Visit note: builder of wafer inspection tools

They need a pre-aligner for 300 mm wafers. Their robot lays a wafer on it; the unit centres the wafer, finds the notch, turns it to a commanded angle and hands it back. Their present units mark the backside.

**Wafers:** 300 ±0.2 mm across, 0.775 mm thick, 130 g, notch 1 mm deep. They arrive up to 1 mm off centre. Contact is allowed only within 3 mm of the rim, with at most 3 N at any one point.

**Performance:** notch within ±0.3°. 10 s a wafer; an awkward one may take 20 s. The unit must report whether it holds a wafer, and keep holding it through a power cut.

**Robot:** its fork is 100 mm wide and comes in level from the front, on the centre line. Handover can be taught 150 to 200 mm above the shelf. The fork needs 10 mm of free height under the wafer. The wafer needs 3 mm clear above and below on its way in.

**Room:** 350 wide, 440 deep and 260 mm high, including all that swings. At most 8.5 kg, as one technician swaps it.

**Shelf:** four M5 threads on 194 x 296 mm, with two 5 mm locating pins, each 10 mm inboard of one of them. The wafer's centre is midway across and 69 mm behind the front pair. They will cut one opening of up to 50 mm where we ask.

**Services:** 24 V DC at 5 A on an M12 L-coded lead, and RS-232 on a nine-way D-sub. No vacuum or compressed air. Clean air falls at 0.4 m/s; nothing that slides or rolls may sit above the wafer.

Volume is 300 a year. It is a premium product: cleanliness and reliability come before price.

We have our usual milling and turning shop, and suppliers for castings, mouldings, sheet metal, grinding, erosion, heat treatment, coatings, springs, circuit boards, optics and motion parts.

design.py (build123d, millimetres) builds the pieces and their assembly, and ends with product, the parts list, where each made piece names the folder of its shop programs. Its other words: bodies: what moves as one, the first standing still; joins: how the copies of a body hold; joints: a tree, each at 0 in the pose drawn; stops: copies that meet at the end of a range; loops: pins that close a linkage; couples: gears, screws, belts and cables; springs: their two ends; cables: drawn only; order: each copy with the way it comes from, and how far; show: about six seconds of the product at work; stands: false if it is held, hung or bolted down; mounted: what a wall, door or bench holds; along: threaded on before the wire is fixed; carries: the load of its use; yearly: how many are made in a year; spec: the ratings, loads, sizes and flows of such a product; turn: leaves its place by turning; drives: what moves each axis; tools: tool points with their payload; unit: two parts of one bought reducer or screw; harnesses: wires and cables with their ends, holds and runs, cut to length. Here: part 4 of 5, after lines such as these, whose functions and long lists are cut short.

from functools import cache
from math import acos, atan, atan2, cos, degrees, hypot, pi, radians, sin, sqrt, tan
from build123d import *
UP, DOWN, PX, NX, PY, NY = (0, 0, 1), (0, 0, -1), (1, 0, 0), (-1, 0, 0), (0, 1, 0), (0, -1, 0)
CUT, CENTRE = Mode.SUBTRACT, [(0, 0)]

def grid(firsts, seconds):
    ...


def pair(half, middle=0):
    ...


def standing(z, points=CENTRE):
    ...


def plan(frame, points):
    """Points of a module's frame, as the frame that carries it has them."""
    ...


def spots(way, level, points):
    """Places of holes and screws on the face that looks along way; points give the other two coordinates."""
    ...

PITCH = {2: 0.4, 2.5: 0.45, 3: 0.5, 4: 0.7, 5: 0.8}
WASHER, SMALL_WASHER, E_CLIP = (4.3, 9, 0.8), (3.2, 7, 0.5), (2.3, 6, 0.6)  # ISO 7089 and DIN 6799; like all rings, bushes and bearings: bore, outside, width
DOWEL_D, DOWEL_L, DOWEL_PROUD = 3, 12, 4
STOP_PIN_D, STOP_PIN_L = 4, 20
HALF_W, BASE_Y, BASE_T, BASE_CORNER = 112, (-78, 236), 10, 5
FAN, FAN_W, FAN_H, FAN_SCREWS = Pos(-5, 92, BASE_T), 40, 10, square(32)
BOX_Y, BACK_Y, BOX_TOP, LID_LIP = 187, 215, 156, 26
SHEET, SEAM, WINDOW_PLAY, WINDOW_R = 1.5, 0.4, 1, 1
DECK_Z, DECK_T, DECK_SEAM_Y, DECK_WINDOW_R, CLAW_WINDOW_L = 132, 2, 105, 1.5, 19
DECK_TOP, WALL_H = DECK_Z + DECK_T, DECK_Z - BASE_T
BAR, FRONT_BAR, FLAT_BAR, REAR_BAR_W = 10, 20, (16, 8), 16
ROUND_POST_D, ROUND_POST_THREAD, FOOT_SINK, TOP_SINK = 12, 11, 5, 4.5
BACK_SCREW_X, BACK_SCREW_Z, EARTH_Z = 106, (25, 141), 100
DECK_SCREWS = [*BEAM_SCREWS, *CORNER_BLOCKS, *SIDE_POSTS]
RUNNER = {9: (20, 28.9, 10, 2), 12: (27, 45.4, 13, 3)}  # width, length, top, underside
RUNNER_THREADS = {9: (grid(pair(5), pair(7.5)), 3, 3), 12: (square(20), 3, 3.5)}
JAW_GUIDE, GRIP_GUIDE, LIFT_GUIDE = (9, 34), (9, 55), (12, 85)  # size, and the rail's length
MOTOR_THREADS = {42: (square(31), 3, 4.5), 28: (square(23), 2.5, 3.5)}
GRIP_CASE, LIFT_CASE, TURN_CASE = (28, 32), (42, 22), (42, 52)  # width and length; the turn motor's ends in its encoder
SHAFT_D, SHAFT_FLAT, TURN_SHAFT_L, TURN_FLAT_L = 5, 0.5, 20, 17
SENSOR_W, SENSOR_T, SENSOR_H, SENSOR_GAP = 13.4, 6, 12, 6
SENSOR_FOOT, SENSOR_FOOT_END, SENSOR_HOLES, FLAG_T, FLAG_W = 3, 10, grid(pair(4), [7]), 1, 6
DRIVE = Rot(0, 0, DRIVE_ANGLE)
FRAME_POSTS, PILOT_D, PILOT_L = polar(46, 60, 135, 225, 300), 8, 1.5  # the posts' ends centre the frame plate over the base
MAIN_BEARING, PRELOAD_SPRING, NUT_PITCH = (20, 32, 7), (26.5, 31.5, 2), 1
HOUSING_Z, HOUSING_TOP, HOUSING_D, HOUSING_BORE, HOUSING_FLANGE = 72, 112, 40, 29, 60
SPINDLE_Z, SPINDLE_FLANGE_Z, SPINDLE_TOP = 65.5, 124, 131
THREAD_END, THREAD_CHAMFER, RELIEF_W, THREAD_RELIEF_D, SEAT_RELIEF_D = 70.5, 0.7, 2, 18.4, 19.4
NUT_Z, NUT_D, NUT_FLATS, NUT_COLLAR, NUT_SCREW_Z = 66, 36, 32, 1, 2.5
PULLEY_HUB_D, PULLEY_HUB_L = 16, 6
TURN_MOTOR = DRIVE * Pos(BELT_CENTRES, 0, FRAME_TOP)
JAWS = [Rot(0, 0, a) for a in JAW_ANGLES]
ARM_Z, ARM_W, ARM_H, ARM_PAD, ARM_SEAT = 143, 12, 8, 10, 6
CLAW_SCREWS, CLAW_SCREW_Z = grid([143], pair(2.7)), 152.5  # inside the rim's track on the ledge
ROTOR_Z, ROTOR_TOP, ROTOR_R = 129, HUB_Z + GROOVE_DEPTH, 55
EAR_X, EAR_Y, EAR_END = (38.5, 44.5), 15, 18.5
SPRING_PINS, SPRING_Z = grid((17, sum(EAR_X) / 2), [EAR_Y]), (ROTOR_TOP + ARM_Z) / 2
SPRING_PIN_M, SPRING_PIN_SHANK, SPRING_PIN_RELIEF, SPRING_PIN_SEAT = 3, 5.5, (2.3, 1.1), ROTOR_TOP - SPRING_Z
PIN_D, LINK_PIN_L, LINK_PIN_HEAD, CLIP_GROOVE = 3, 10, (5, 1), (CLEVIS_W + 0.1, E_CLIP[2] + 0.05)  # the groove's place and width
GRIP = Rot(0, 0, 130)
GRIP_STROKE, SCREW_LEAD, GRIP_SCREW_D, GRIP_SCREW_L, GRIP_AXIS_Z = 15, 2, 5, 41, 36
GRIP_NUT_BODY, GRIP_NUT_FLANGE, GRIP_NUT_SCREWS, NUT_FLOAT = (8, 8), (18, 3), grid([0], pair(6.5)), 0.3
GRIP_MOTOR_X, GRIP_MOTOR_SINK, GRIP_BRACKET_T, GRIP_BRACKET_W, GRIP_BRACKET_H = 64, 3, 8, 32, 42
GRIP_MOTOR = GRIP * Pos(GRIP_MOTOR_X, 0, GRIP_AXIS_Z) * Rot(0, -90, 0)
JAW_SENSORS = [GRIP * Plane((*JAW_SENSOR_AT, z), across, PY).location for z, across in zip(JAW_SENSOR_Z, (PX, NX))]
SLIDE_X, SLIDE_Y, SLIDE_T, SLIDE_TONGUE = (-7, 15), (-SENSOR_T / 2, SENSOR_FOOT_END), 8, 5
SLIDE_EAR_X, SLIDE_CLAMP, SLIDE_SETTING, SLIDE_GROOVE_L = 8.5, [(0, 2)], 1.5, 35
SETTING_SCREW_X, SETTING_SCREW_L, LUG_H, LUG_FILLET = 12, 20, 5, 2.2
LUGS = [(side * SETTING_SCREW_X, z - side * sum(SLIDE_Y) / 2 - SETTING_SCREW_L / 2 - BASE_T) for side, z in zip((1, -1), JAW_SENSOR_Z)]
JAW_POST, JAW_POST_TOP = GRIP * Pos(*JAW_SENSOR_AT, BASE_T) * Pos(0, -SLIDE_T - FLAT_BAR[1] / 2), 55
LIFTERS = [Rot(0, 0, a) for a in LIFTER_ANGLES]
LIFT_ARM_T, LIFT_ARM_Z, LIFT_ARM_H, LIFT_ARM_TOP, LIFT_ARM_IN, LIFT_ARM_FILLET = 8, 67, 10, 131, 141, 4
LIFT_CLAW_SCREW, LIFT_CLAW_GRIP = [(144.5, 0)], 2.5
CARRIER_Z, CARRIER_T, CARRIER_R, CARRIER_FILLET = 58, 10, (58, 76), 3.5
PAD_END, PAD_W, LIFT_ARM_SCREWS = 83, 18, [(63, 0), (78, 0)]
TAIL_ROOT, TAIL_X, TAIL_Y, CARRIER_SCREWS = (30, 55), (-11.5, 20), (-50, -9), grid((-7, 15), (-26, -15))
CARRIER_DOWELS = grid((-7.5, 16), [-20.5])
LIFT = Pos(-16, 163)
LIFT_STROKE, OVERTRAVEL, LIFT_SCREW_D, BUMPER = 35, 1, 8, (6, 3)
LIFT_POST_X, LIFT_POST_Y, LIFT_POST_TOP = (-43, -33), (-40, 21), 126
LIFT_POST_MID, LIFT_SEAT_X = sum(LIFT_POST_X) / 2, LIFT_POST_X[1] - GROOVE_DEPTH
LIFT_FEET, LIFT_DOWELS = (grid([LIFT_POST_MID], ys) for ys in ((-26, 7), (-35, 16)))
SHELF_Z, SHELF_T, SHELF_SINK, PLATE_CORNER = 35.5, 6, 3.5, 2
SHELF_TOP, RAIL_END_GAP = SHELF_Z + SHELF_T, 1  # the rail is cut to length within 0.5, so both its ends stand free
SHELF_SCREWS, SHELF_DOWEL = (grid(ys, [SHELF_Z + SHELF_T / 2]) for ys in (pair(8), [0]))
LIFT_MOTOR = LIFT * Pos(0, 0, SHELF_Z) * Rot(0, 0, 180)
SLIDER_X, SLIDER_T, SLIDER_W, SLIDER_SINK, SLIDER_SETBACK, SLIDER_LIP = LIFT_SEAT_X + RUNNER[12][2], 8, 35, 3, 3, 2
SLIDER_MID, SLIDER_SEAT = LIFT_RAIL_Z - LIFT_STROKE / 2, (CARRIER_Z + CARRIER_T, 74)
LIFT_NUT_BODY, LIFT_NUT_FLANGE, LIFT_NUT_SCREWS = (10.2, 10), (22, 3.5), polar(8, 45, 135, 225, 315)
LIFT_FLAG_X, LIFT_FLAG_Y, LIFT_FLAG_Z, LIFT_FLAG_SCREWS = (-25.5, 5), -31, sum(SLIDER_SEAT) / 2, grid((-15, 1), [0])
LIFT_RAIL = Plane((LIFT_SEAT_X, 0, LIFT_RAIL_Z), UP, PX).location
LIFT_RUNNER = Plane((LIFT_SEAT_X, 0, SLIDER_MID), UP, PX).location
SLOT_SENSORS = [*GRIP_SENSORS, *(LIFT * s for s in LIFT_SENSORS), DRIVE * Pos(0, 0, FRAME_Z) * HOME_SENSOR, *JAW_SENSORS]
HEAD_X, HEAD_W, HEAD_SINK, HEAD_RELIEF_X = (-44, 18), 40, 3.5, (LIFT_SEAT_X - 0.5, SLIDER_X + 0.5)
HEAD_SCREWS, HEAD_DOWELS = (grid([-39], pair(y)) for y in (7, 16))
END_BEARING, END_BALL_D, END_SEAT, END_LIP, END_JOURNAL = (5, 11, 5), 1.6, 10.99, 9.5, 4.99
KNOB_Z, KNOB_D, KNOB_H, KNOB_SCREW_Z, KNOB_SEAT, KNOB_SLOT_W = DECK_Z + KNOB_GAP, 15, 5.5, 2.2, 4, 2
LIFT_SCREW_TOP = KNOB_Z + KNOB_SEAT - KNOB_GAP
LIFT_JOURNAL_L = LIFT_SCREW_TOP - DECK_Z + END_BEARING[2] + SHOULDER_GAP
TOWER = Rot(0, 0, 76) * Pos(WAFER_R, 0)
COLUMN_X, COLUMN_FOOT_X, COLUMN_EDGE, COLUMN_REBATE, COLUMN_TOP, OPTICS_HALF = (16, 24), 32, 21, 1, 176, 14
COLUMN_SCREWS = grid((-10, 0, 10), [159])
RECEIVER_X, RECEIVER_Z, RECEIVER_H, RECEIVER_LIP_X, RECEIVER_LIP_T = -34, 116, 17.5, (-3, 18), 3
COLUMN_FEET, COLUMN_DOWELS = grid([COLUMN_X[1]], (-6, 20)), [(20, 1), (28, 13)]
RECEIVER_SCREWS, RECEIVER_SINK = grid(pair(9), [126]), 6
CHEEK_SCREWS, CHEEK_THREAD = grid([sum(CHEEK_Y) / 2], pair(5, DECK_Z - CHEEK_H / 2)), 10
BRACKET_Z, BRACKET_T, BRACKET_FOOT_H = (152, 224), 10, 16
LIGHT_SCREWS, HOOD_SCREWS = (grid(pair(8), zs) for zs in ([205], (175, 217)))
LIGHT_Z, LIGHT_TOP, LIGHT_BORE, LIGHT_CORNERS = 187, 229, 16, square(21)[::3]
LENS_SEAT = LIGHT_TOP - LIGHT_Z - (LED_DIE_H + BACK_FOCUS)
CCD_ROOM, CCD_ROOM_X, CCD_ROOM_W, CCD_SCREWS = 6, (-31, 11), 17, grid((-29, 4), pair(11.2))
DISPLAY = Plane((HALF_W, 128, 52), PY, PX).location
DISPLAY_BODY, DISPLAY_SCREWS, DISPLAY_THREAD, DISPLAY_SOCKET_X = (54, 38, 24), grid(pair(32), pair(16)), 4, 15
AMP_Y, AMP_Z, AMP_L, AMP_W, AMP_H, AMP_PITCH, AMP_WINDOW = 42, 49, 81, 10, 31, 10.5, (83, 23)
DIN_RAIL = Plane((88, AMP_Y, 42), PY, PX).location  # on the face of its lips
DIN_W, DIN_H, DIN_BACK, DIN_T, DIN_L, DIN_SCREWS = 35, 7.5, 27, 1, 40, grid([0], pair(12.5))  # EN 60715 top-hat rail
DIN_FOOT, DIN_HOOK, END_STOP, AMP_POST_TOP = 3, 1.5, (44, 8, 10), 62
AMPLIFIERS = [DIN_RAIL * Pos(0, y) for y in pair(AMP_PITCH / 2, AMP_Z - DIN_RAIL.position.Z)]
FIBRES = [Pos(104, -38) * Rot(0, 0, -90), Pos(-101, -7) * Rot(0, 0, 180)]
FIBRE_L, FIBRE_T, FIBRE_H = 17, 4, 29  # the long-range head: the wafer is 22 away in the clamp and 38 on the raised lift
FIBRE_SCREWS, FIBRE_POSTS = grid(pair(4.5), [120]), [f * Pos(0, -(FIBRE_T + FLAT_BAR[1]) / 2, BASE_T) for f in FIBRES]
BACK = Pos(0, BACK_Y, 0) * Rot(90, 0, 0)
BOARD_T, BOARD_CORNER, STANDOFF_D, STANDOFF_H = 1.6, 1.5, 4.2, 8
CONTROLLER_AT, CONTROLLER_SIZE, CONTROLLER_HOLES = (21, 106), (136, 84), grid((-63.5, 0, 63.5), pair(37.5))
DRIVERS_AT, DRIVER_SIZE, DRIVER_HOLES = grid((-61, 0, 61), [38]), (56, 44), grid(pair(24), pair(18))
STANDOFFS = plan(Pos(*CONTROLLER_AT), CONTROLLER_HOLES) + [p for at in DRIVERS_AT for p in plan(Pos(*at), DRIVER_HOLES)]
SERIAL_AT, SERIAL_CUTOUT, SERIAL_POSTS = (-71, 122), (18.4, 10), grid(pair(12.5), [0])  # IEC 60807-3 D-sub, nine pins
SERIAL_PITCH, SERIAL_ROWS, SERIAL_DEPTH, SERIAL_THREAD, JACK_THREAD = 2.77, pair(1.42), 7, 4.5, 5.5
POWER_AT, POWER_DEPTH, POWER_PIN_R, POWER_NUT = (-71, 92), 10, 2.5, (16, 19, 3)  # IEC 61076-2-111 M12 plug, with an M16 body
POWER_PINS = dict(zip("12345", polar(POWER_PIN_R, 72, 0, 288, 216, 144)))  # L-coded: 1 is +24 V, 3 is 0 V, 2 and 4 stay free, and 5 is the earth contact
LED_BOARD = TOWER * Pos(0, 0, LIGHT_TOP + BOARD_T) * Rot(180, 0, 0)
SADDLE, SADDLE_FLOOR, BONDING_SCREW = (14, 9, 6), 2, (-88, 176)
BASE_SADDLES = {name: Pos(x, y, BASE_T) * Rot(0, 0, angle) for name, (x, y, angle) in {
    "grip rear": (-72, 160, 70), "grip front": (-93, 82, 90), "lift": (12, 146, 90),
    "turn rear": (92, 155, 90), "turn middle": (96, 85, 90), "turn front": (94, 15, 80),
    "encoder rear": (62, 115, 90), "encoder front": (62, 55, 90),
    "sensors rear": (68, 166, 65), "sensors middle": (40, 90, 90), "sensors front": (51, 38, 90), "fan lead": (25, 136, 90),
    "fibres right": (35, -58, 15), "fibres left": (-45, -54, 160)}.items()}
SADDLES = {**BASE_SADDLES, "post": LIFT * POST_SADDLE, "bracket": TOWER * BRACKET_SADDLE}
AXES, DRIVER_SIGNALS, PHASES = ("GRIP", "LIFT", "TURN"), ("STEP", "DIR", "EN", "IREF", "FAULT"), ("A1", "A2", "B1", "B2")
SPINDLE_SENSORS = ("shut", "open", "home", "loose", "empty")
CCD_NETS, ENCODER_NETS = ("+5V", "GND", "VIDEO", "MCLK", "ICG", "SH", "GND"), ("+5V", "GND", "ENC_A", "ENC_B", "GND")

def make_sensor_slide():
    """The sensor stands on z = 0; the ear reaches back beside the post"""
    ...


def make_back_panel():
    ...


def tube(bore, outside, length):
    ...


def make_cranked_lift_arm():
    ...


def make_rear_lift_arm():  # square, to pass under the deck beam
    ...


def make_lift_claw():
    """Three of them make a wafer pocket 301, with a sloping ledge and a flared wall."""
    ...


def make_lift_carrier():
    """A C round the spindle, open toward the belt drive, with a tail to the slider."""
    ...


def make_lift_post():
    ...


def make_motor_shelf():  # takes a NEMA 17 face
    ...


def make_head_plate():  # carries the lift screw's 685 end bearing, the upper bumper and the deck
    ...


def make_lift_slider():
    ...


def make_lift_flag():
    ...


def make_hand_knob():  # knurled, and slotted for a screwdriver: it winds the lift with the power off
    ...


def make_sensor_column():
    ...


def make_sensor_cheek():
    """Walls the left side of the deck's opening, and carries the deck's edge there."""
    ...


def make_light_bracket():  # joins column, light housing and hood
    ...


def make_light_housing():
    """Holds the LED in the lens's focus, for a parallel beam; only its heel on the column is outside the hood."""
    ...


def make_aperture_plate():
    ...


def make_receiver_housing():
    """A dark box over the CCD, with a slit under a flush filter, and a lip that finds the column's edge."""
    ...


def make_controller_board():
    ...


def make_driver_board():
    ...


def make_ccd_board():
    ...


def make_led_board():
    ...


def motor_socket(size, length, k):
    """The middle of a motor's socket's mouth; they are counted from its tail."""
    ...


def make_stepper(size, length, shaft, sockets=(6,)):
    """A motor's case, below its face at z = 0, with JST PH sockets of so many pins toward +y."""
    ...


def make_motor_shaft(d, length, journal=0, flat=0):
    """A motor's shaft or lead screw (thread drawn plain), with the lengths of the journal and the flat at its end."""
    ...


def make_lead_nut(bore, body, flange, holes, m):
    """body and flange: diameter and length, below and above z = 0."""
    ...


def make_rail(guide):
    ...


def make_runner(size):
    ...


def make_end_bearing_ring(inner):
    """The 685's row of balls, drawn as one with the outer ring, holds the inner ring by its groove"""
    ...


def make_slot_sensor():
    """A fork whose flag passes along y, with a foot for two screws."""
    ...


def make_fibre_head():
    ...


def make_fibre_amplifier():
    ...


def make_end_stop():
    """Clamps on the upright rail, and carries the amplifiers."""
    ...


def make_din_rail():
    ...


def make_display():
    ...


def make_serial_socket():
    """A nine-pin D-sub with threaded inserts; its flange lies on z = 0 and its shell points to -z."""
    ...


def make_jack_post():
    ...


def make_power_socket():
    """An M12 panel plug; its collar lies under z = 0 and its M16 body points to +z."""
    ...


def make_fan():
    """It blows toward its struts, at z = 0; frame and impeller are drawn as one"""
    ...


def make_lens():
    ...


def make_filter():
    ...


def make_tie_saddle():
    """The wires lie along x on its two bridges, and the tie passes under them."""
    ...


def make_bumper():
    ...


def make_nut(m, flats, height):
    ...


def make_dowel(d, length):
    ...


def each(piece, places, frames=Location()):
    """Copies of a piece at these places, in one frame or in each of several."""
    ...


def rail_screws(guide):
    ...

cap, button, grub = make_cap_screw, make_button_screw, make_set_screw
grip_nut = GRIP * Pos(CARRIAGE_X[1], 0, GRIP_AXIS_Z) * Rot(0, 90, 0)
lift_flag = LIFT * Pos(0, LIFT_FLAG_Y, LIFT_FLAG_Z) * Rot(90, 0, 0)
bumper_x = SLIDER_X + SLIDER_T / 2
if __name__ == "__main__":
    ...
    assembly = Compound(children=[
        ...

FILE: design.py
        *each(cap(2.5, 8), spots(UP, GRIP_BRACKET_T - GRIP_MOTOR_SINK, MOTOR_THREADS[28][0]), GRIP_MOTOR),  # Grip motor screw
        grip_nut * make_lead_nut(GRIP_SCREW_D, GRIP_NUT_BODY, GRIP_NUT_FLANGE, GRIP_NUT_SCREWS, 2.5),  # Grip nut-1
        *each(cap(2.5, 8), spots(UP, GRIP_NUT_FLANGE[1], GRIP_NUT_SCREWS), grip_nut),  # Grip nut screw
        *each(make_slot_sensor(), SLOT_SENSORS),  # Slot sensor
        *each(cap(2.5, 8), spots(UP, SENSOR_FOOT, SENSOR_HOLES), SLOT_SENSORS),  # Sensor screw
        *each(make_sensor_slide(), JAW_SENSORS),  # Sensor slide
        *each(tube(*SMALL_WASHER), spots(DOWN, -SLIDE_T - FLAT_BAR[1], SLIDE_CLAMP), JAW_SENSORS),  # Slide washer
        *each(cap(3, 16), spots(DOWN, -SLIDE_T - FLAT_BAR[1] - SMALL_WASHER[2], SLIDE_CLAMP), JAW_SENSORS),  # Slide clamp screw
        *each(cap(3, SETTING_SCREW_L), [Pos(x, 0, z + SETTING_SCREW_L) for x, z in LUGS], JAW_POST),  # Slide setting screw

        LIFT * Pos(0, 0, BASE_T) * make_lift_post(),  # Lift post-1
        *each(cap(4, 12), spots(DOWN, FOOT_SINK, LIFT_FEET), LIFT),  # Lift foot screw
        LIFT * Pos(0, 0, SHELF_Z) * make_motor_shelf(),  # Motor shelf-1
        *each(cap(3, 16), spots(NX, LIFT_POST_X[0], SHELF_SCREWS), LIFT),  # Shelf screw
        *each(make_dowel(DOWEL_D, DOWEL_L), spots(NX, LIFT_SEAT_X + DOWEL_PROUD, SHELF_DOWEL), LIFT),  # Shelf dowel
        LIFT_MOTOR * make_stepper(*LIFT_CASE, LIFT_SCREW_D),  # Lift motor-1
        LIFT_MOTOR * make_motor_shaft(LIFT_SCREW_D, LIFT_SCREW_TOP - SHELF_Z, LIFT_JOURNAL_L, LIFT_SCREW_TOP - KNOB_Z),  # Lift lead screw-1
        *each(cap(3, 6), spots(UP, SHELF_T - SHELF_SINK, MOTOR_THREADS[42][0]), LIFT_MOTOR),  # Lift motor screw
        LIFT * Pos(0, 0, SLIDER_SEAT[1]) * make_lead_nut(LIFT_SCREW_D, LIFT_NUT_BODY, LIFT_NUT_FLANGE, LIFT_NUT_SCREWS, 3),  # Lift nut-1
        *each(cap(3, 8), spots(UP, SLIDER_SEAT[1] + LIFT_NUT_FLANGE[1], LIFT_NUT_SCREWS), LIFT),  # Lift nut screw
        LIFT * LIFT_RAIL * make_rail(LIFT_GUIDE),  # Lift rail-1
        *each(cap(3, 10), rail_screws(LIFT_GUIDE), LIFT * LIFT_RAIL),  # Lift rail screw
        LIFT * LIFT_RUNNER * make_runner(12),  # Lift runner-1
        LIFT * Pos(0, 0, SLIDER_MID) * make_lift_slider(),  # Lift slider-1
        *each(cap(3, 8), spots(UP, RUNNER[12][2] + SLIDER_T - SLIDER_SINK, RUNNER_THREADS[12][0]), LIFT * LIFT_RUNNER),  # Slider screw
        lift_flag * make_lift_flag(),  # Lift flag-1
        *each(cap(2.5, 6), spots(UP, FLAG_T, LIFT_FLAG_SCREWS), lift_flag),  # Lift flag screw
        LIFT * Pos(0, 0, LIFT_POST_TOP) * make_head_plate(),  # Head plate-1
        *each(cap(3, 8), spots(UP, DECK_Z - HEAD_SINK, HEAD_SCREWS), LIFT),  # Head plate screw
        *each(make_dowel(DOWEL_D, DOWEL_L), standing(LIFT_POST_TOP + DOWEL_PROUD - DOWEL_L, HEAD_DOWELS), LIFT),  # Head plate dowel
        *each(make_bumper(), [Pos(bumper_x, 0, SHELF_TOP) * Rot(180, 0, 0), Pos(bumper_x, 0, LIFT_POST_TOP)], LIFT),  # Bumper
        LIFT * Pos(0, 0, DECK_Z - END_BEARING[2]) * make_end_bearing_ring(inner=False),  # End bearing outer-1
        LIFT * Pos(0, 0, DECK_Z - END_BEARING[2]) * make_end_bearing_ring(inner=True),  # End bearing inner-1
        LIFT * Pos(0, 0, KNOB_Z) * make_hand_knob(),  # Hand knob-1
        *each(grub(2.5, 5), spots(NY, SHAFT_FLAT - KNOB_D / 2, [(0, KNOB_Z + KNOB_SCREW_Z)]), LIFT),  # Knob set screw
        Pos(0, 0, CARRIER_Z) * make_lift_carrier(),  # Lift carrier-1
        *each(cap(3, 12), spots(UP, SLIDER_SEAT[1], CARRIER_SCREWS), LIFT),  # Carrier screw
        *each(make_dowel(DOWEL_D, DOWEL_L), standing(SLIDER_SEAT[0] + DOWEL_PROUD - DOWEL_L, CARRIER_DOWELS), LIFT),  # Carrier dowel
        *each(make_cranked_lift_arm(), standing(LIFT_ARM_Z), LIFTERS[:2]),  # Cranked lift arm
        LIFTERS[2] * Pos(0, 0, LIFT_ARM_Z) * make_rear_lift_arm(),  # Rear lift arm-1
        *each(cap(3, 16), spots(UP, LIFT_ARM_Z + LIFT_ARM_H, LIFT_ARM_SCREWS), LIFTERS),  # Lift arm screw
        *each(make_lift_claw(), standing(LIFT_ARM_TOP), LIFTERS),  # Lift claw
        *each(cap(2, 6), spots(UP, LIFT_ARM_TOP + LIFT_CLAW_GRIP, LIFT_CLAW_SCREW), LIFTERS),  # Lift claw screw

        TOWER * Pos(0, 0, BASE_T) * make_sensor_column(),  # Sensor column-1
        *each(cap(4, 12), spots(DOWN, FOOT_SINK, COLUMN_FEET), TOWER),  # Column foot screw

        TOWER * Pos(0, 0, DECK_Z) * make_sensor_cheek(),  # Sensor cheek-1
        *each(cap(3, 25), spots(PX, COLUMN_FOOT_X, CHEEK_SCREWS), TOWER),  # Cheek screw
        TOWER * Pos(0, 0, RECEIVER_Z) * make_receiver_housing(),  # Receiver housing-1
        *each(cap(3, 16), spots(PX, COLUMN_FOOT_X - RECEIVER_SINK, RECEIVER_SCREWS), TOWER),  # Receiver screw
        TOWER * Pos(0, 0, RECEIVER_Z + RECEIVER_H) * make_filter(),  # Filter-1
        TOWER * Pos(0, 0, RECEIVER_Z - BOARD_T) * make_ccd_board(),  # CCD board-1
        *each(cap(2, 5), spots(DOWN, RECEIVER_Z - BOARD_T, CCD_SCREWS), TOWER),  # CCD board screw
        TOWER * Pos(0, 0, BRACKET_Z[0]) * make_light_bracket(),  # Light bracket-1
        *each(cap(3, 16), spots(PX, COLUMN_X[1] + BRACKET_T, COLUMN_SCREWS + LIGHT_SCREWS), TOWER),  # Light bracket screw
        TOWER * Pos(0, 0, LIGHT_Z) * make_light_housing(),  # Light housing-1
        TOWER * Pos(0, 0, LIGHT_Z + LENS_SEAT) * make_lens(),  # Lens-1
        TOWER * Pos(0, 0, LIGHT_Z - FLAG_T) * make_aperture_plate(),  # Aperture plate-1
        *each(cap(2, 5), spots(DOWN, LIGHT_Z - FLAG_T, LIGHT_CORNERS), TOWER),  # Aperture screw
        LED_BOARD * make_led_board(),  # LED board-1
        *each(cap(2, 5), spots(UP, LIGHT_TOP + BOARD_T, LIGHT_CORNERS), TOWER),  # LED board screw

        *each(make_fibre_head(), standing(DECK_TOP), FIBRES),  # Fibre head
        *each(cap(2.5, 10), spots(PY, FIBRE_T / 2, FIBRE_SCREWS), FIBRES),  # Fibre head screw
        DIN_RAIL * make_din_rail(),  # DIN rail-1
        *each(button(4, 8), spots(UP, DIN_T - DIN_H, DIN_SCREWS), DIN_RAIL),  # DIN rail screw
        *each(make_fibre_amplifier(), AMPLIFIERS),  # Fibre amplifier
        AMPLIFIERS[0] * Pos(0, -(AMP_W + END_STOP[1]) / 2) * make_end_stop(),  # Rail end stop-1
        DISPLAY * make_display(),  # Display-1
        *each(button(3, 5), spots(DOWN, -SHEET, DISPLAY_SCREWS), DISPLAY),  # Display screw
        FAN * make_fan(),  # Fan-1
        *each(cap(3, 16), spots(UP, FAN_H, FAN_SCREWS), FAN),  # Fan screw
        BACK * make_back_panel(),  # Back panel-1
        *each(button(3, 6), spots(PY, BACK_Y, grid(pair(BACK_SCREW_X), BACK_SCREW_Z))),  # Back screw
        *each(tube(*WASHER), [p for k in (0, 1) for p in spots(PY, BACK_Y + k * WASHER[2], [(BACK_SCREW_X, EARTH_Z)])]),  # Earth washer
        *each(cap(4, 10), spots(PY, BACK_Y + 2 * WASHER[2], [(BACK_SCREW_X, EARTH_Z)])),  # Earth screw
        *each(tube(3, STANDOFF_D, STANDOFF_H), standing(0, STANDOFFS), BACK),  # Standoff
        BACK * Pos(*CONTROLLER_AT, STANDOFF_H) * make_controller_board(),  # Controller board-1
        *each(make_driver_board(), standing(STANDOFF_H, DRIVERS_AT), BACK),  # Driver board
        *each(button(3, 6), spots(UP, STANDOFF_H + BOARD_T, STANDOFFS), BACK),  # Board screw
        BACK * Pos(*SERIAL_AT, SHEET) * make_serial_socket(),  # Serial socket-1
        *each(make_jack_post(), spots(DOWN, 0, SERIAL_POSTS), BACK * Pos(*SERIAL_AT)),  # Jack post
        BACK * Pos(*POWER_AT) * make_power_socket(),  # Power socket-1
        BACK * Pos(*POWER_AT, SHEET) * make_nut(*POWER_NUT),  # Power socket nut-1
        *each(make_tie_saddle(), SADDLES.values()),  # Tie saddle
        *each(button(3, 8), standing(SADDLE_FLOOR), list(SADDLES.values())),  # Saddle screw
        Pos(*BONDING_SCREW, BASE_T) * tube(*WASHER),  # Bonding washer-1
        Pos(*BONDING_SCREW, BASE_T + WASHER[2]) * cap(4, 10),  # Bonding screw-1
    ])


# ---------------------------------------------------------------- product

def made(material, finish, *names):
    return {name: {"folder": name.lower().replace(" ", "_"), "material": material, "finish": finish} for name in names}


def stock(kind, *names):
    return {name: {"bought": kind, "material": "stainless steel 304", "finish": "stainless steel"} for name in names}


def unit(kind, material, finish, grams, threads=()):
    return {"bought": kind, "material": material, "finish": finish, "grams": grams, **({"threads": threads} if threads else {})}


def thread(m, start, end, male=False, pitch=None):
    return {"male": male, "d": m, "pitch": pitch or PITCH[m], "from": list(start), "to": list(end)}


def threads(points, m, z0, z1, male=False, pitch=None):
    return [thread(m, (*p, z0), (*p, z1), male, pitch) for p in points]


def motor_threads(size):
    holes, m, depth = MOTOR_THREADS[size]
    return threads(holes, m, 0, -depth)


def ball_guide(size, length, rail, runner, grams):
    kind = f"miniature linear ball guide size {size}, runner {RUNNER[size][1]} long, rail {length}, stainless, with wipers and cleanroom grease"
    (holes, m, depth), top = RUNNER_THREADS[size], RUNNER[size][2]
    return {rail: unit(kind, "stainless steel 440C", "stainless steel", grams[0]),
            runner: unit(kind, "stainless steel 440C", "stainless steel", grams[1], threads(holes, m, top, top - depth))}


def many(name, count, skip=0):
    return [f"{name}-{skip + k + 1}" for k in range(count)]


def way(frame, direction):
    return list((frame * Pos(*direction)).position - frame.position)


def point(frame, *at):
    return list((frame * Pos(*at)).position)


def put(copies, direction=None, travel=30):
    step = {"put": [copies] if isinstance(copies, str) else copies}
    return {**step, "from": list(direction), "travel": travel} if direction else step


def group(name, *steps):
    return {"group": name, "steps": list(steps)}


def saddle_steps(name):
    return [put(f"{piece}-{list(SADDLES).index(name) + 1}", way(SADDLES[name], UP)) for piece in ("Tie saddle", "Saddle screw")]


def socket(board, number, **more):
    return {"board": board, "ref": f"J{number}", **more}


def outlet(copy, by, frame, at, out, row, **more):
    return {"on": copy, "by": by, "at": point(frame, *at), "out": way(frame, out), "row": way(frame, row), **more}


def ties(bundle, *names):
    """Ties that hold a bundle of this diameter on these saddles."""
    return {name: {"tie": f"Tie saddle-{list(SADDLES).index(name) + 1}", "at": point(SADDLES[name], 0, 0, SADDLE[2] + bundle / 2), "along": way(SADDLES[name], PX)}
            for name in names}


def post_tie(copy, centre, angle, z, bundle):
    return {"tie": copy, "at": point(Pos(*centre) * Rot(0, 0, angle), (ROUND_POST_D + bundle) / 2, 0, z), "along": UP}


def harness(name, ends, holds, *runs, after="Fibre head screw-4", **conductors):
    """Laid before the back panel goes on, with slack to plug it while the panel is held a hand's thickness off."""
    return {"name": name, "after": after, "ends": ends, "holds": holds, "runs": list(runs), **conductors}


def covered(cover, *via):
    return {"via": list(via), "cover": cover}


def motor_harness(axis, frame, case, k, amps, *via):
    """Both phases in one twisted bundle, from the axis's driver to pins 1, 3 and 4, 6 of its motor."""
    ends = {"driver": socket(f"Driver board-{AXES.index(axis) + 1}", 2), "motor": outlet(f"{axis.title()} motor-1", "JST PH 6", frame, motor_socket(*case, k), PY, PX)}
    wires = [[net, f"driver.{n}", f"motor.{pin}", f"AWG26 {colour}", amps]
             for n, (net, pin, colour) in enumerate(zip(PHASES, (1, 3, 4, 6), ("black", "green", "red", "blue")), 1)]
    return harness(f"{axis.title()} motor", ends, ties(2.5, *(v for v in via if isinstance(v, str))), covered("twisted", "driver", *via, "motor"), wires=wires)


def driver_link(axis, amps, *via):
    n = AXES.index(axis) + 1
    kinds = [(f"{axis}_24V>+24V", "red", amps), ("GND", "black", amps),
             *((f"{axis}_{signal}>{signal}", colour, 0.01) for signal, colour in zip(DRIVER_SIGNALS, ("white", "yellow", "green", "blue", "orange")))]
    ends = {"controller": socket(CONTROLLER, n + 2, keyed="label"), "driver": socket(f"Driver board-{n}", 1, keyed="label")}
    return harness(f"{axis.title()} driver link", ends, {}, ["controller", *via, "driver"], after="Power socket nut-1",
                   wires=[[net, f"controller.{k}", f"driver.{k}", f"AWG26 {colour}", a] for k, (net, colour, a) in enumerate(kinds, 1)])


def screened(cores, d, to, nets, amps):
    """A cable from the controller, pin for pin; the last pin takes the screen."""
    colours = [*("red", "black", "white", "green", "yellow", "blue")[:len(nets) - 1], "screen"]
    return {"kind": f"{cores} screened cable", "d": d, "from": "controller", "to": to,
            "cores": [[net, str(k), str(k), colour, amps] for k, (net, colour) in enumerate(zip(nets, colours), 1)]}


def slot_sensors(**numbers):
    return {name: outlet(f"Slot sensor-{n}", "lead", SLOT_SENSORS[n - 1], (-SENSOR_W / 2, 0, SENSOR_FOOT), NX, PY, pitch=1.2) for name, n in numbers.items()}


def sensor_leads(supply, amps, *names):
    """Supply, signal and return of each sensor, on three pins each of one plug; black is the light-on output, and white the dark-on one."""
    return [[net, f"controller.{3 * n + k}", f"{name}.{k}", f"AWG26 {colour}", a] for n, name in enumerate(names)
            for k, (net, colour, a) in enumerate(((supply, "brown", amps), (name.upper(), "white" if name == "down" else "black", 0.001), ("GND", "blue", amps)), 1)]


GREY, BLACK, CREAM = "#9c9ca2 anodised aluminium", "#202022 anodised aluminium", "#d8d2a2 plastic"
TURN_STEPPER = "stepper motor NEMA 17, 24 V 1.2 A 0.32 N m, with 1000-line encoder"
LIFT_STEPPER = "lead screw stepper motor NEMA 17, short stack, 24 V 0.5 A 0.08 N m, Tr8x2 with nut"
GRIP_STEPPER = "lead screw stepper motor NEMA 11, 24 V 0.6 A, 5x2 with nut"
PANEL_DISPLAY = "panel display 72 x 48 with four keys, 24 V 2 W, RS-232"
OUTWARD, ALONG_GRIP = way(TOWER, PX), way(GRIP, PX)

pieces = {
    **made("aluminium 6061-T6", GREY, "Base plate", "Front post", "Side post", "Left rear post", "Right rear post", "Beam post", "Fibre post", "Amplifier post",
           "Deck beam", "Corner block", "Knob cover", "Frame post", "Frame plate", "Bearing housing", "Rotary base", "Hub cap", "Clamp arm", "Roller yoke",
           "Bearing retainer", "Ramp carriage", "Grip bracket", "Lift post", "Motor shelf", "Head plate", "Lift slider", "Lift carrier", "Cranked lift arm",
           "Rear lift arm", "Hand knob", "Sensor column", "Sensor cheek", "Light bracket", "Light housing", "Spindle pulley", "Jaw sensor post", "Sensor slide"),
    **made("aluminium 6061-T6", BLACK, "Receiver housing"),
    **made("aluminium 5052-H32", GREY, "Left cover", "Right cover", "Left front deck", "Right front deck", "Left rear deck", "Right rear deck", "Rear lid",
           "Rear side", "Back panel", "Sensor hood"),
    **made("stainless steel 304", "stainless steel", "Motor plate", "Home vane", "Grip flag", "Jaw flag", "Lift flag", "Aperture plate", "Pulley flange"),
    **made("stainless steel 303", "stainless steel", "Spindle", "Bearing spacer", "Locknut", "Push rod", "Rod head", "Spring pin", "Roller spacer",
           "Yoke pin", "Relieved yoke pin"),
    **made("stainless steel 440C", "stainless steel", "Ramp", "Link pin"),
    **made("stainless steel 304", "stainless steel", "Jaw spring", "Yoke spring"),
    **made("brass C360", "brass", "Locknut pad"),
    **made("PEEK", CREAM, "Clamp claw", "Lift claw", "Link"),
    **made("FR4", "green plastic", "Controller board", "Driver board"),
    **made("FR4", "black plastic", "CCD board", "LED board"),

    "Turn motor": unit(TURN_STEPPER, "steel", "black paint", 330, motor_threads(42)),
    "Turn motor shaft": unit(TURN_STEPPER, "stainless steel 303", "stainless steel", 6),
    "Lift motor": unit(LIFT_STEPPER, "steel", "black paint", 140, motor_threads(42)),
    "Lift lead screw": unit(LIFT_STEPPER, "stainless steel 303", "stainless steel", 41),
    "Lift nut": unit(LIFT_STEPPER, "acetal (POM)", "black plastic", 2),
    "Grip motor": unit(GRIP_STEPPER, "steel", "black paint", 115, motor_threads(28)),
    "Grip lead screw": unit(GRIP_STEPPER, "stainless steel 303", "stainless steel", 9),
    "Grip nut": unit(GRIP_STEPPER, "acetal (POM)", "black plastic", 1),
    **ball_guide(*JAW_GUIDE, "Jaw rail", "Jaw runner", (13, 16)),
    **ball_guide(*GRIP_GUIDE, "Grip rail", "Grip runner", (21, 16)),
    **ball_guide(*LIFT_GUIDE, "Lift rail", "Lift runner", (55, 54)),
    "Preload washer": unit("wave spring washer for a bearing bore of 32, free height 3.8, 80 N at 2", "stainless spring steel 301", "stainless steel", 1),
    "Fan": unit("fan 40 x 40 x 10, 24 V 1.2 W, ball bearings, with tachometer lead", "PBT-GF30", "black plastic", 15),
    "Motor pulley": unit("timing pulley 2GT, 20 teeth, bore 5", "aluminium 6061-T6", "aluminium", 6,
                         [thread(3, *((0, y, -PULLEY_HUB_L / 2) for y in (PULLEY_HUB_D / 2, SHAFT_D / 2 - SHAFT_FLAT)))]),
    "Belt": unit("timing belt 230-2GT-6, corded polyurethane", "rubber PU", "black rubber", 2),
    "Rod bush": unit("polymer plain bush 8 x 10 x 8", "acetal (POM)", "#d9c36a plastic", 0.3),
    "Yoke bush": unit("polymer flanged bush 6 x 8 x 10, flange 12 x 1", "acetal (POM)", "#d9c36a plastic", 0.4),
    "Slot sensor": unit("slot photo sensor, gap 6, 5 to 24 V 15 mA, with lead", "PBT-GF30", "black plastic", 3),
    "Fibre head": unit("limited-range reflective fibre head, 12 to 45 mm, with two fibres", "ABS", "#3a3a3c plastic", 5),
    "Fibre amplifier": unit("fibre amplifier 24 V 1 W, with DIN rail clip", "PC", "#242426 plastic", 25),
    "DIN rail": unit("DIN rail EN 60715 35 x 7.5, 40 long", "aluminium 6063-T6", "aluminium", 5),
    "Rail end stop": unit("DIN rail end stop, 8 wide, screw clip", "PA6", "black plastic", 6),
    "Display": unit(PANEL_DISPLAY, "PC", "#404143 plastic", 90, threads(DISPLAY_SCREWS, 3, 0, DISPLAY_THREAD)),
    "Tie saddle": unit("cable tie saddle mount 14 x 9, for an M3 screw", "PA6", "white plastic", 0.6),
    "Lens": unit("plano-convex lens 18 across, focal length 35", "glass", "clear", 2),
    "Filter": unit("infrared pass filter 16 x 1, black glass", "glass", "#1c1c1e plastic", 0.5),
    "Serial socket": unit("D-sub 9 panel plug with M3 inserts", "steel", "nickel", 8, threads(SERIAL_POSTS, 3, 0, SERIAL_THREAD)),
    "Jack post": unit("D-sub jack screw M3 to 4-40", "brass C360", "nickel", 1, threads(CENTRE, 3, 0, -JACK_THREAD, True)),
    "Power socket": unit("M12 power panel plug, L-coded, 4 pins and earth, 63 V 16 A", "brass C360", "nickel", 20, threads(CENTRE, POWER_NUT[0], POWER_DEPTH, 0, True, 1.5)),
    "Power socket nut": unit("lock nut M16x1.5, 19 across flats", "brass C360", "nickel", 3, threads(CENTRE, POWER_NUT[0], 0, POWER_NUT[2], pitch=1.5)),

    **{name: {"bought": f"BEARING {number}"} for number, rings in (
        (6804, ("Spindle bearing inner", "Spindle bearing outer")), (686, ("Rod bearing inner", "Rod bearing outer")),
        (685, ("End bearing inner", "End bearing outer")), (683, ("Roller inner", "Roller"))) for name in rings},
    "Bumper": {"bought": "FOOT 6x3"},
    "Knob cover magnet": {"bought": "MAGNET 6x2"},
    "Knob cover screw": {"bought": "ISO7380 M3x8", "material": "bolt steel 23MnB4", "finish": "nickel"},
    **stock("ISO4762 M2x5", "Vane screw", "CCD board screw", "Aperture screw", "LED board screw"),
    **stock("ISO4762 M2x6", "Lift claw screw"),
    **stock("ISO4762 M2x8", "Clamp claw screw"),
    **stock("ISO4762 M2.5x5", "Jaw flag screw"),
    **stock("ISO4762 M2.5x6", "Grip flag screw", "Lift flag screw"),
    **stock("ISO4762 M2.5x8", "Ramp screw", "Grip motor screw", "Grip nut screw", "Sensor screw"),
    **stock("ISO4762 M2.5x10", "Fibre head screw"),
    **stock("ISO4762 M2.5x12", "Retainer screw"),
    **stock("ISO4762 M3x6", "Turn motor screw", "Lift motor screw", "Carriage screw"),
    **stock("ISO4762 M3x8", "Jaw rail screw", "Grip rail screw", "Lift nut screw", "Slider screw", "Head plate screw"),
    **stock("ISO4762 M3x10", "Rod head screw", "Lift rail screw"),
    **stock("ISO4762 M3x12", "Carrier screw"),
    **stock("ISO4762 M3x16", "Hub screw", "Lift arm screw", "Shelf screw", "Receiver screw", "Light bracket screw", "Fan screw", "Slide clamp screw"),
    **stock("ISO4762 M3x20", "Slide setting screw"),
    **stock("ISO4762 M3x25", "Cheek screw"),
    **stock("ISO4762 M4x10", "Tension screw", "Flange screw", "Earth screw", "Bonding screw"),
    **stock("ISO4762 M4x12", "Post foot screw", "Frame foot screw", "Grip foot screw", "Lift foot screw", "Column foot screw", "Beam screw", "Housing screw"),
    **stock("ISO4762 M4x16", "Frame screw"),
    **stock("ISO7380 M3x5", "Display screw"),
    **stock("ISO7380 M3x6", "Nose screw", "Left screw", "Right screw", "Rear lid screw", "Hood screw", "Back screw", "Board screw", "Clamp arm screw"),
    **stock("ISO7380 M3x8", "Deck screw", "Saddle screw"),
    **stock("ISO7380 M3x12", "Pulley screw"),
    **stock("ISO7380 M4x8", "DIN rail screw"),
    **stock("ISO4026 M2.5x5", "Knob set screw"),
    **stock("ISO4026 M3x4", "Locknut set screw"),
    **stock("ISO4026 M3x6", "Pulley set screw"),
    **stock("ISO4026 M3x12", "Jaw stop screw"),
    **stock("ISO4026 M5x8", "Levelling screw"),
    **stock("ISO4035 M3", "Jaw stop nut"),
    **stock("ISO7089 M3", "Slide washer"),
    **stock("ISO7089 M4", "Tension washer", "Earth washer", "Bonding washer"),
    **stock("ISO2338 3x12", "Foot dowel", "Carrier dowel", "Shelf dowel", "Head plate dowel"),
    **stock("ISO2338 3x14", "Roller pin"),
    **{name: unit(f"hardened dowel pin ISO 8734 {d} x {length}, stainless C1", "stainless steel 420", "stainless steel", grams)  # all in m6
       for name, d, length, grams in (("Jaw limit pin", PIN_D, STOP_PIN_L, 1.1), ("Jaw stop pin", STOP_PIN_D, STOP_PIN_L, 1.9),
                                      ("Grip stop pin", STOP_PIN_D, STOP_PIN_L, 1.9))},
    **stock("DIN6799 2.3", "Link clip"),
    **stock("STANDOFF M3x8", "Standoff"),
}
pieces["Spindle"]["threads"] = threads(CENTRE, MAIN_BEARING[0], 0, THREAD_END - SPINDLE_Z, True, NUT_PITCH)
pieces["Clamp arm"]["threads"] = [thread(3, *((x, -EAR_Y, ARM_H / 2) for x in EAR_X[::-1])), *threads(CLAW_SCREWS, 2, ARM_SEAT, 0),
                                  *threads(SPRING_PINS[1:], SPRING_PIN_M, 0, ARM_H)]
pieces["Rotary base"]["threads"] = threads([p for jaw in JAWS for p in plan(jaw, SPRING_PINS[:1])], SPRING_PIN_M, ROTOR_TOP - ROTOR_Z, 0)
pieces["Spring pin"]["threads"] = threads(CENTRE, SPRING_PIN_M, SPRING_PIN_SEAT - SPRING_PIN_SHANK, SPRING_PIN_SEAT - SPRING_PIN_RELIEF[1], True)
pieces["Locknut"]["threads"] = threads(CENTRE, MAIN_BEARING[0], HOUSING_Z - NUT_Z, 0, pitch=NUT_PITCH)

rotor_dowels = many("Jaw stop pin", 3) + many("Jaw limit pin", 3)
rotor_pins = rotor_dowels + many("Spring pin", 6)[::2]
yoke_pins = ["Yoke pin-1", "Relieved yoke pin-1"]
grip_steps = [
    put(yoke_pins + many("Levelling screw", 4) + many("Tie saddle", len(BASE_SADDLES)), UP), put(many("Saddle screw", len(BASE_SADDLES)), UP),
    put("Grip rail-1", UP), put(many("Grip rail screw", 3), UP), put("Grip runner-1", ALONG_GRIP, 40), put(many("Grip stop pin", 2), UP),
    put("Ramp carriage-1", UP, 50), put(many("Carriage screw", 4), UP),
    group("yoke", put("Roller yoke-1"), put(many("Yoke bush", 2), DOWN), put(["Rod bearing inner-1", "Rod bearing outer-1"], UP),
          put("Bearing retainer-1", UP), put(many("Retainer screw", 2), DOWN), put("Jaw flag-1", ALONG_GRIP), put(many("Jaw flag screw", 2), ALONG_GRIP)),
    group("roller", put("Roller spacer-1"), put(["Roller inner-1", "Roller-1"], way(GRIP, PY)), put("Roller spacer-2", way(GRIP, PY))),  # on a short slave pin
    group("ramp", put("Ramp-1"), put("@roller", way(GRIP, PY)), put("@yoke", UP), put("Roller pin-1", way(GRIP, PY))),
    put(many("Yoke spring", 2), UP, 60), put("@ramp", UP, 50), put(many("Ramp screw", 2), UP, 50),
    put(many("Slot sensor", 2), UP, 60), put(many("Sensor screw", 4), UP), put("Grip flag-1", UP, 50), put(many("Grip flag screw", 2), UP),
    put("Grip nut-1", ALONG_GRIP), put(many("Grip nut screw", 2), ALONG_GRIP),
    group("grip actuator", put("Grip bracket-1"), put(["Grip motor-1", "Grip lead screw-1"], ALONG_GRIP, 50), put(many("Grip motor screw", 4), way(GRIP, NX))),
    put("@grip actuator", ALONG_GRIP, 40), put(many("Foot dowel", 2), DOWN), put(many("Grip foot screw", 2), DOWN),
    group("jaw sensors", put("Jaw sensor post-1"), put(many("Sensor slide", 2), way(GRIP, PY)), put(many("Slide washer", 2), way(GRIP, NY)),
          put(many("Slide clamp screw", 2), way(GRIP, NY)), put(many("Slide setting screw", 2), UP),
          put(many("Slot sensor", 2, 5), way(GRIP, PY)), put(many("Sensor screw", 4, 10), way(GRIP, PY))),
    put("Foot dowel-10", UP), put("@jaw sensors", UP, 60), put("Post foot screw-11", DOWN), put("Fan-1", UP), put(many("Fan screw", 4), UP),
]
lift_steps = [
    group("lift unit",
          put("Lift post-1"), put("Shelf dowel-1", PX), put(many("Head plate dowel", 2), UP), *saddle_steps("post"),
          put("Lift rail-1", PX), put(many("Lift rail screw", 4), PX), put("Lift runner-1", UP, 90),
          put(many("Slot sensor", 2, 2), PX), put(many("Sensor screw", 4, 4), PX),
          put("Motor shelf-1", PX), put(many("Shelf screw", 2), NX), put("Bumper-1", UP, 80),
          put(["Lift motor-1", "Lift lead screw-1"], DOWN, 130), put(many("Lift motor screw", 4), UP, 100),
          put("Lift slider-1", UP, 100), put(many("Slider screw", 4), PX, 50), put("Lift flag-1", PX), put(many("Lift flag screw", 2), NY),
          put("Lift nut-1", UP, 80), put(many("Lift nut screw", 4), UP),
          group("head plate", put("Head plate-1"), put(["End bearing outer-1", "End bearing inner-1"], UP), put("Bumper-2", DOWN)),
          put("@head plate", UP), put(many("Head plate screw", 2), UP), put("Hand knob-1", UP), put("Knob set screw-1", NY),  # the knob on a feeler gauge
          put("Lift carrier-1", NY, 60), put(many("Carrier dowel", 2), UP), put(many("Carrier screw", 4), UP)),
    put(many("Foot dowel", 2, 2), UP), put("@lift unit", UP, 80), put(many("Lift foot screw", 2), DOWN),
]
spindle_steps = [
    put(many("Frame post", 4), UP, 80), put(many("Frame foot screw", 4), DOWN),
    # The upper bearing is pressed into the housing by its outer ring, and then onto the spindle by a sleeve on its inner ring.
    group("housing", put("Bearing housing-1"), put(["Spindle bearing outer-2", "Spindle bearing inner-2"], UP)),
    group("spindle", put("Spindle-1"), put("Rod bush-1", DOWN), put("Rod bush-2", UP),
          put("Spindle pulley-1", DOWN, 70), put("Pulley flange-1", DOWN, 70), put(many("Pulley screw", 3), DOWN),
          put("@housing", DOWN, 60), put("Bearing spacer-1", DOWN, 60), put("Preload washer-1", DOWN),
          put(["Spindle bearing outer-1", "Spindle bearing inner-1"], DOWN), put("Locknut-1", DOWN),
          put("Locknut pad-1", way(GRIP, PY)), put("Locknut set screw-1", way(GRIP, PY))),
    group("spindle unit", put("Frame plate-1"), put("@spindle", UP, 50), put(many("Housing screw", 4), DOWN),
          put("Slot sensor-5", DOWN), put(many("Sensor screw", 2, 8), DOWN), put("Home vane-1", DOWN), put(many("Vane screw", 3), DOWN)),
    put("@spindle unit", UP, 110), put(many("Frame screw", 4), UP),
    group("belt drive", put(["Turn motor-1", "Turn motor shaft-1"]), put("Motor plate-1", UP), put(many("Turn motor screw", 4), UP),
          put("Motor pulley-1", UP), put("Pulley set screw-1", way(DRIVE, PY))),
    put("@belt drive", way(DRIVE, PX), 60), put(many("Tension washer", 4), UP), put(many("Tension screw", 4), UP),
    {"put": ["Belt-1"], "in_place": "wound"},  # endless: it drops over the spindle's flange with the motor slid in, and is then tensioned
]
post_steps = [
    put(many("Foot dowel", 3, 6), UP),
    put(["Front post-1", *many("Side post", 2), "Left rear post-1", "Right rear post-1", *many("Beam post", 2), *many("Fibre post", 2), "Amplifier post-1"], UP, 150),
    put(many("Post foot screw", 10), DOWN),
    put("DIN rail-1", PX, 40), put(many("DIN rail screw", 2), PX, 40),
    put("Rail end stop-1", UP, 100), put("Fibre amplifier-1", UP, 100), put("Fibre amplifier-2", UP, 100),
    put([*many("Cranked lift arm", 2), "Rear lift arm-1"], UP, 100), put(many("Lift arm screw", 6), UP),
    put(many("Lift claw", 3), UP), put(many("Lift claw screw", 3), UP), put("Deck beam-1", UP), put(many("Beam screw", 2), UP),
]
clamp_steps = [
    group("rotary base", put("Rotary base-1"), put(rotor_pins, UP), put(many("Jaw rail", 3), UP),
          put(many("Jaw rail screw", 6), UP), *(put(f"Jaw runner-{n}", way(jaw, PX), 35) for n, jaw in enumerate(JAWS, 1))),
    put("@rotary base", UP), put(many("Flange screw", 3), UP),
    group("linkage", put("Push rod-1"), put("Rod head-1", UP), put("Rod head screw-1", UP), *(step for n, jaw in enumerate(JAWS, 1) for step in (
        put(f"Link-{n}", UP), put(f"Link pin-{2 * n - 1}", way(jaw, PY), 12), put(f"Link clip-{2 * n - 1}", UP, 10)))),
    put("@linkage", UP, 110),
    *(step for n, jaw in enumerate(JAWS, 1) for step in (
        group(f"arm {n}", put(f"Clamp arm-{n}"), put(f"Spring pin-{2 * n}", DOWN), put(f"Jaw stop screw-{n}", way(jaw, PX), 15),
              put(f"Jaw stop nut-{n}", way(jaw, PX), 10), put(f"Clamp claw-{n}", UP), put(many("Clamp claw screw", 2, 2 * n - 2), UP)),
        put(f"@arm {n}", UP), put(many("Clamp arm screw", 4, 4 * n - 4), UP), put(f"Link pin-{2 * n}", way(jaw, PY), 12),
        put(f"Link clip-{2 * n}", UP, 10), put(f"Jaw spring-{n}", way(jaw, PY), 15))),
]
sensor_steps = [
    group("receiver", put("Receiver housing-1"), put("Filter-1", UP), put("CCD board-1", DOWN), put(many("CCD board screw", 4), DOWN)),
    group("light", put("Light housing-1"), put("Lens-1", DOWN), put("Aperture plate-1", DOWN), put(many("Aperture screw", 2), DOWN),
          put("LED board-1", UP), put(many("LED board screw", 2), UP)),
    group("tower", put("Sensor column-1"), put("@receiver", way(TOWER, NX)), put(many("Receiver screw", 2), OUTWARD),
          put("Sensor cheek-1", way(TOWER, PY)), put(many("Cheek screw", 2), OUTWARD),
          put("Light bracket-1", OUTWARD), put(many("Light bracket screw", 3), OUTWARD), put("@light", way(TOWER, NX)),
          put(many("Light bracket screw", 2, 3), OUTWARD), *saddle_steps("bracket")),
    put("@tower", OUTWARD, 80), put(many("Foot dowel", 2, 4), DOWN), put(many("Column foot screw", 2), DOWN),
    *(step for n, fibre in enumerate(FIBRES, 1) for step in (put(f"Fibre head-{n}", UP), put(many("Fibre head screw", 2, 2 * n - 2), way(fibre, PY)))),
    group("electronics", put("Back panel-1"), put(many("Standoff", len(STANDOFFS)), PY), put(["Controller board-1", *many("Driver board", 3)], NY),
          put(many("Board screw", len(STANDOFFS)), NY), put("Serial socket-1", NY), put(many("Jack post", 2), PY),
          put("Power socket-1", PY), put("Power socket nut-1", NY)),
    put("@electronics", PY, 40), put(many("Back screw", 4), PY), put("Earth washer-1", PY), put("Earth washer-2", PY), put("Earth screw-1", PY),
    put("Bonding washer-1", UP), put("Bonding screw-1", UP),
]
cover_steps = [
    group("right side", put("Right cover-1"), put("Display-1", PX), put(many("Display screw", 4), NX)),
    put("Left cover-1", way(LIFTERS[1], PX), 80), put("@right side", PX, 80), put(many("Corner block", 2), UP),
    put(many("Left screw", 3), NX), put(many("Right screw", 3), PX), put(many("Nose screw", 4), NY),
    {"put": ["Rear lid-1"], "path": [[0, 3.5, 0], [0, 0, 90]]}, put(many("Rear lid screw", 2), UP),
    put("Rear side-1", NX), put(many("Left screw", 2, 3), NX), put("Rear side-2", PX), put(many("Right screw", 2, 3), PX),
    {"put": ["Left rear deck-1"], "path": [[0, 0, 30], [-160, 0, 0]]}, {"put": ["Right rear deck-1"], "path": [[0, 0, 5], [90, 0, 0]]},
    {"put": ["Left front deck-1"], "path": [[0, 0, 2.5], [-130, 0, 0]]}, {"put": ["Right front deck-1"], "path": [[0, 0, 8.75], [170, 0, 0]]},
    put(many("Deck screw", len(DECK_SCREWS)) + many("Knob cover screw", 2), UP),
    group("knob cover", put("Knob cover-1"), put(many("Knob cover magnet", 2), DOWN)), put("@knob cover", UP, 20),
    put("Sensor hood-1", UP, 110), put(many("Hood screw", 4), OUTWARD), put("Hub cap-1", UP), put(many("Hub screw", 3), UP),
]

CONTROLLER = "Controller board-1"
inlet = outlet("Power socket-1", "solder", BACK, (*POWER_AT, POWER_DEPTH), UP, PX,
               pins={pin: point(BACK * Pos(*POWER_AT), *p, POWER_DEPTH) for pin, p in POWER_PINS.items() if pin in "135"})
host = outlet("Serial socket-1", "solder", BACK, (*SERIAL_AT, SHEET + SERIAL_DEPTH), UP, PX,  # TIA-574, as a terminal
              pins={str(pin): point(BACK * Pos(*SERIAL_AT), SERIAL_PITCH * (3 - pin), SERIAL_ROWS[1], SHEET + SERIAL_DEPTH) for pin in (2, 3, 5)})
# The ring lug lies under the bonding washer, which is drawn down on the base
bond = outlet("Bonding screw-1", "ring M4", Pos(*BONDING_SCREW), (0, 0, BASE_T), PY, UP, after="Bonding screw-1")
harnesses = [
    harness("Supply", {"inlet": inlet, "controller": socket(CONTROLLER, 1), "frame": bond}, {},
            ["inlet", 55, [-62, 191, 95], [-45, 184, 98], "controller"], ["inlet", 125, [-84, 180, 84], [-94, 178, 56], [-90, 196, 28], "frame"],
            wires=[["VIN", "inlet.1", "controller.1", "AWG20 brown", 5], ["GND", "inlet.3", "controller.2", "AWG20 blue", 5],
                   ["PE", "inlet.5", "frame.1", "AWG20 green-yellow"]], after="Power socket nut-1"),
    harness("Host link", {"host": host, "controller": socket(CONTROLLER, 2)}, {},
            covered("twisted", "host", 65, [-60, 192, 120], [-35, 188, 112], "controller"), after="Power socket nut-1",
            wires=[[net, f"controller.{k}", f"host.{pin}", f"AWG26 {colour}", 0.01]
                   for k, (net, pin, colour) in enumerate((("TXD", 3, "orange"), ("RXD", 2, "yellow"), ("GND", 5, "black")), 1)]),
    driver_link("GRIP", 0.3, 50, [-43, 189, 62]),
    driver_link("LIFT", 0.3, 30, [0, 187, 62]),
    driver_link("TURN", 0.6, 30, [61, 187, 62]),
    motor_harness("GRIP", GRIP_MOTOR, GRIP_CASE, 0, 0.6, 95, [-66, 182, 36], [-72, 186, 52], [-78, 190, 34], [-68, 176, 19], "grip rear", 83, [-88, 115, 17], "grip front", 60, [-93, 55, 24], [-85, 48, 34]),
    motor_harness("LIFT", LIFT_MOTOR, LIFT_CASE, 0, 0.5, 105, [14, 189, 32], [30, 188, 30], [26, 188, 15], [10, 184, 15], [10, 165, 17], "lift", 60, [6, 124, 18], [-10, 121, 19]),
    motor_harness("TURN", TURN_MOTOR, TURN_CASE, 1, 1.2,
                  100, [70, 186, 36], [86, 190, 44], [97, 188, 28], [93, 174, 18], "turn rear", 72, "turn middle", 72, "turn front", 100, [86, -8, 24], [80, -20, 55], [73, -21, 73]),
    harness("Encoder", {"controller": socket(CONTROLLER, 10), "encoder": outlet("Turn motor-1", "JST PH 5", TURN_MOTOR, motor_socket(*TURN_CASE, 0), PY, PX)},
            ties(3.6, "encoder rear", "encoder front"),
            ["controller", 150, [72, 152, 92], [60, 144, 62], [62, 148, 32], "encoder rear", 62, "encoder front", 105, [68, 20, 26], [75, -5, 46], "encoder"],
            cables=[screened("4x0.08", 3.6, "encoder", ENCODER_NETS, 0.04)]),
    harness("Spindle sensors", {"controller": socket(CONTROLLER, 7), **slot_sensors(shut=1, open=2, home=5, loose=6, empty=7)},
            {**ties(5, "sensors rear", "sensors middle"), **ties(3.8, "sensors front"),
             "frame post": post_tie("Frame post-2", plan(DRIVE, FRAME_POSTS)[1], 170, 60, 2.2)},
            covered("braid", "controller", 120, [30, 187, 62], [48, 186, 42], [72, 181, 24], "sensors rear", 85, [48, 135, 18], "sensors middle"),
            ["sensors middle", 55, "sensors front", 45, [40, 14, 14], "shut"], ["sensors front", 60, [58, 12, 14], [55, -3, 13], "open"],
            ["sensors front", 60, [47, 20, 18], [36, 15, 20], [32, 16, 30], "loose"], ["sensors middle", 80, [26, 66, 30], [14, 52, 44], "empty"],
            ["sensors middle", 100, [25, 66, 18], [0, 56, 28], "frame post", 65, [-10, 48, 86], [-28, 42, 94], "home"],
            wires=sensor_leads("+5V", 0.015, *SPINDLE_SENSORS)),
    harness("Fan", {"controller": socket(CONTROLLER, 13), "fan": outlet("Fan-1", "lead", FAN, (FAN_W / 2, 10, FAN_H / 2), PX, PY, pitch=1.2)}, ties(2.2, "fan lead"),
            covered("twisted", "controller", 125, [16, 186, 56], [9, 180, 40], [10, 164, 32], [22, 154, 22], "fan lead", 45, [26, 112, 16], "fan"),
            wires=sensor_leads("AUX_24V", 0.05, "fan")),
    harness("Lift sensors", {"controller": socket(CONTROLLER, 6), **slot_sensors(down=3, up=4)}, ties(3, "post"),
            ["controller", 105, [-45, 189, 82], [-66, 187, 72], [-80, 176, 72], [-70, 168, 86], "post", 55, [-62, 128, 80], [-54, 119, 71], "down"], ["post", 55, [-62, 128, 97], [-54, 119, 106], "up"],
            wires=sensor_leads("+5V", 0.015, "down", "up")),
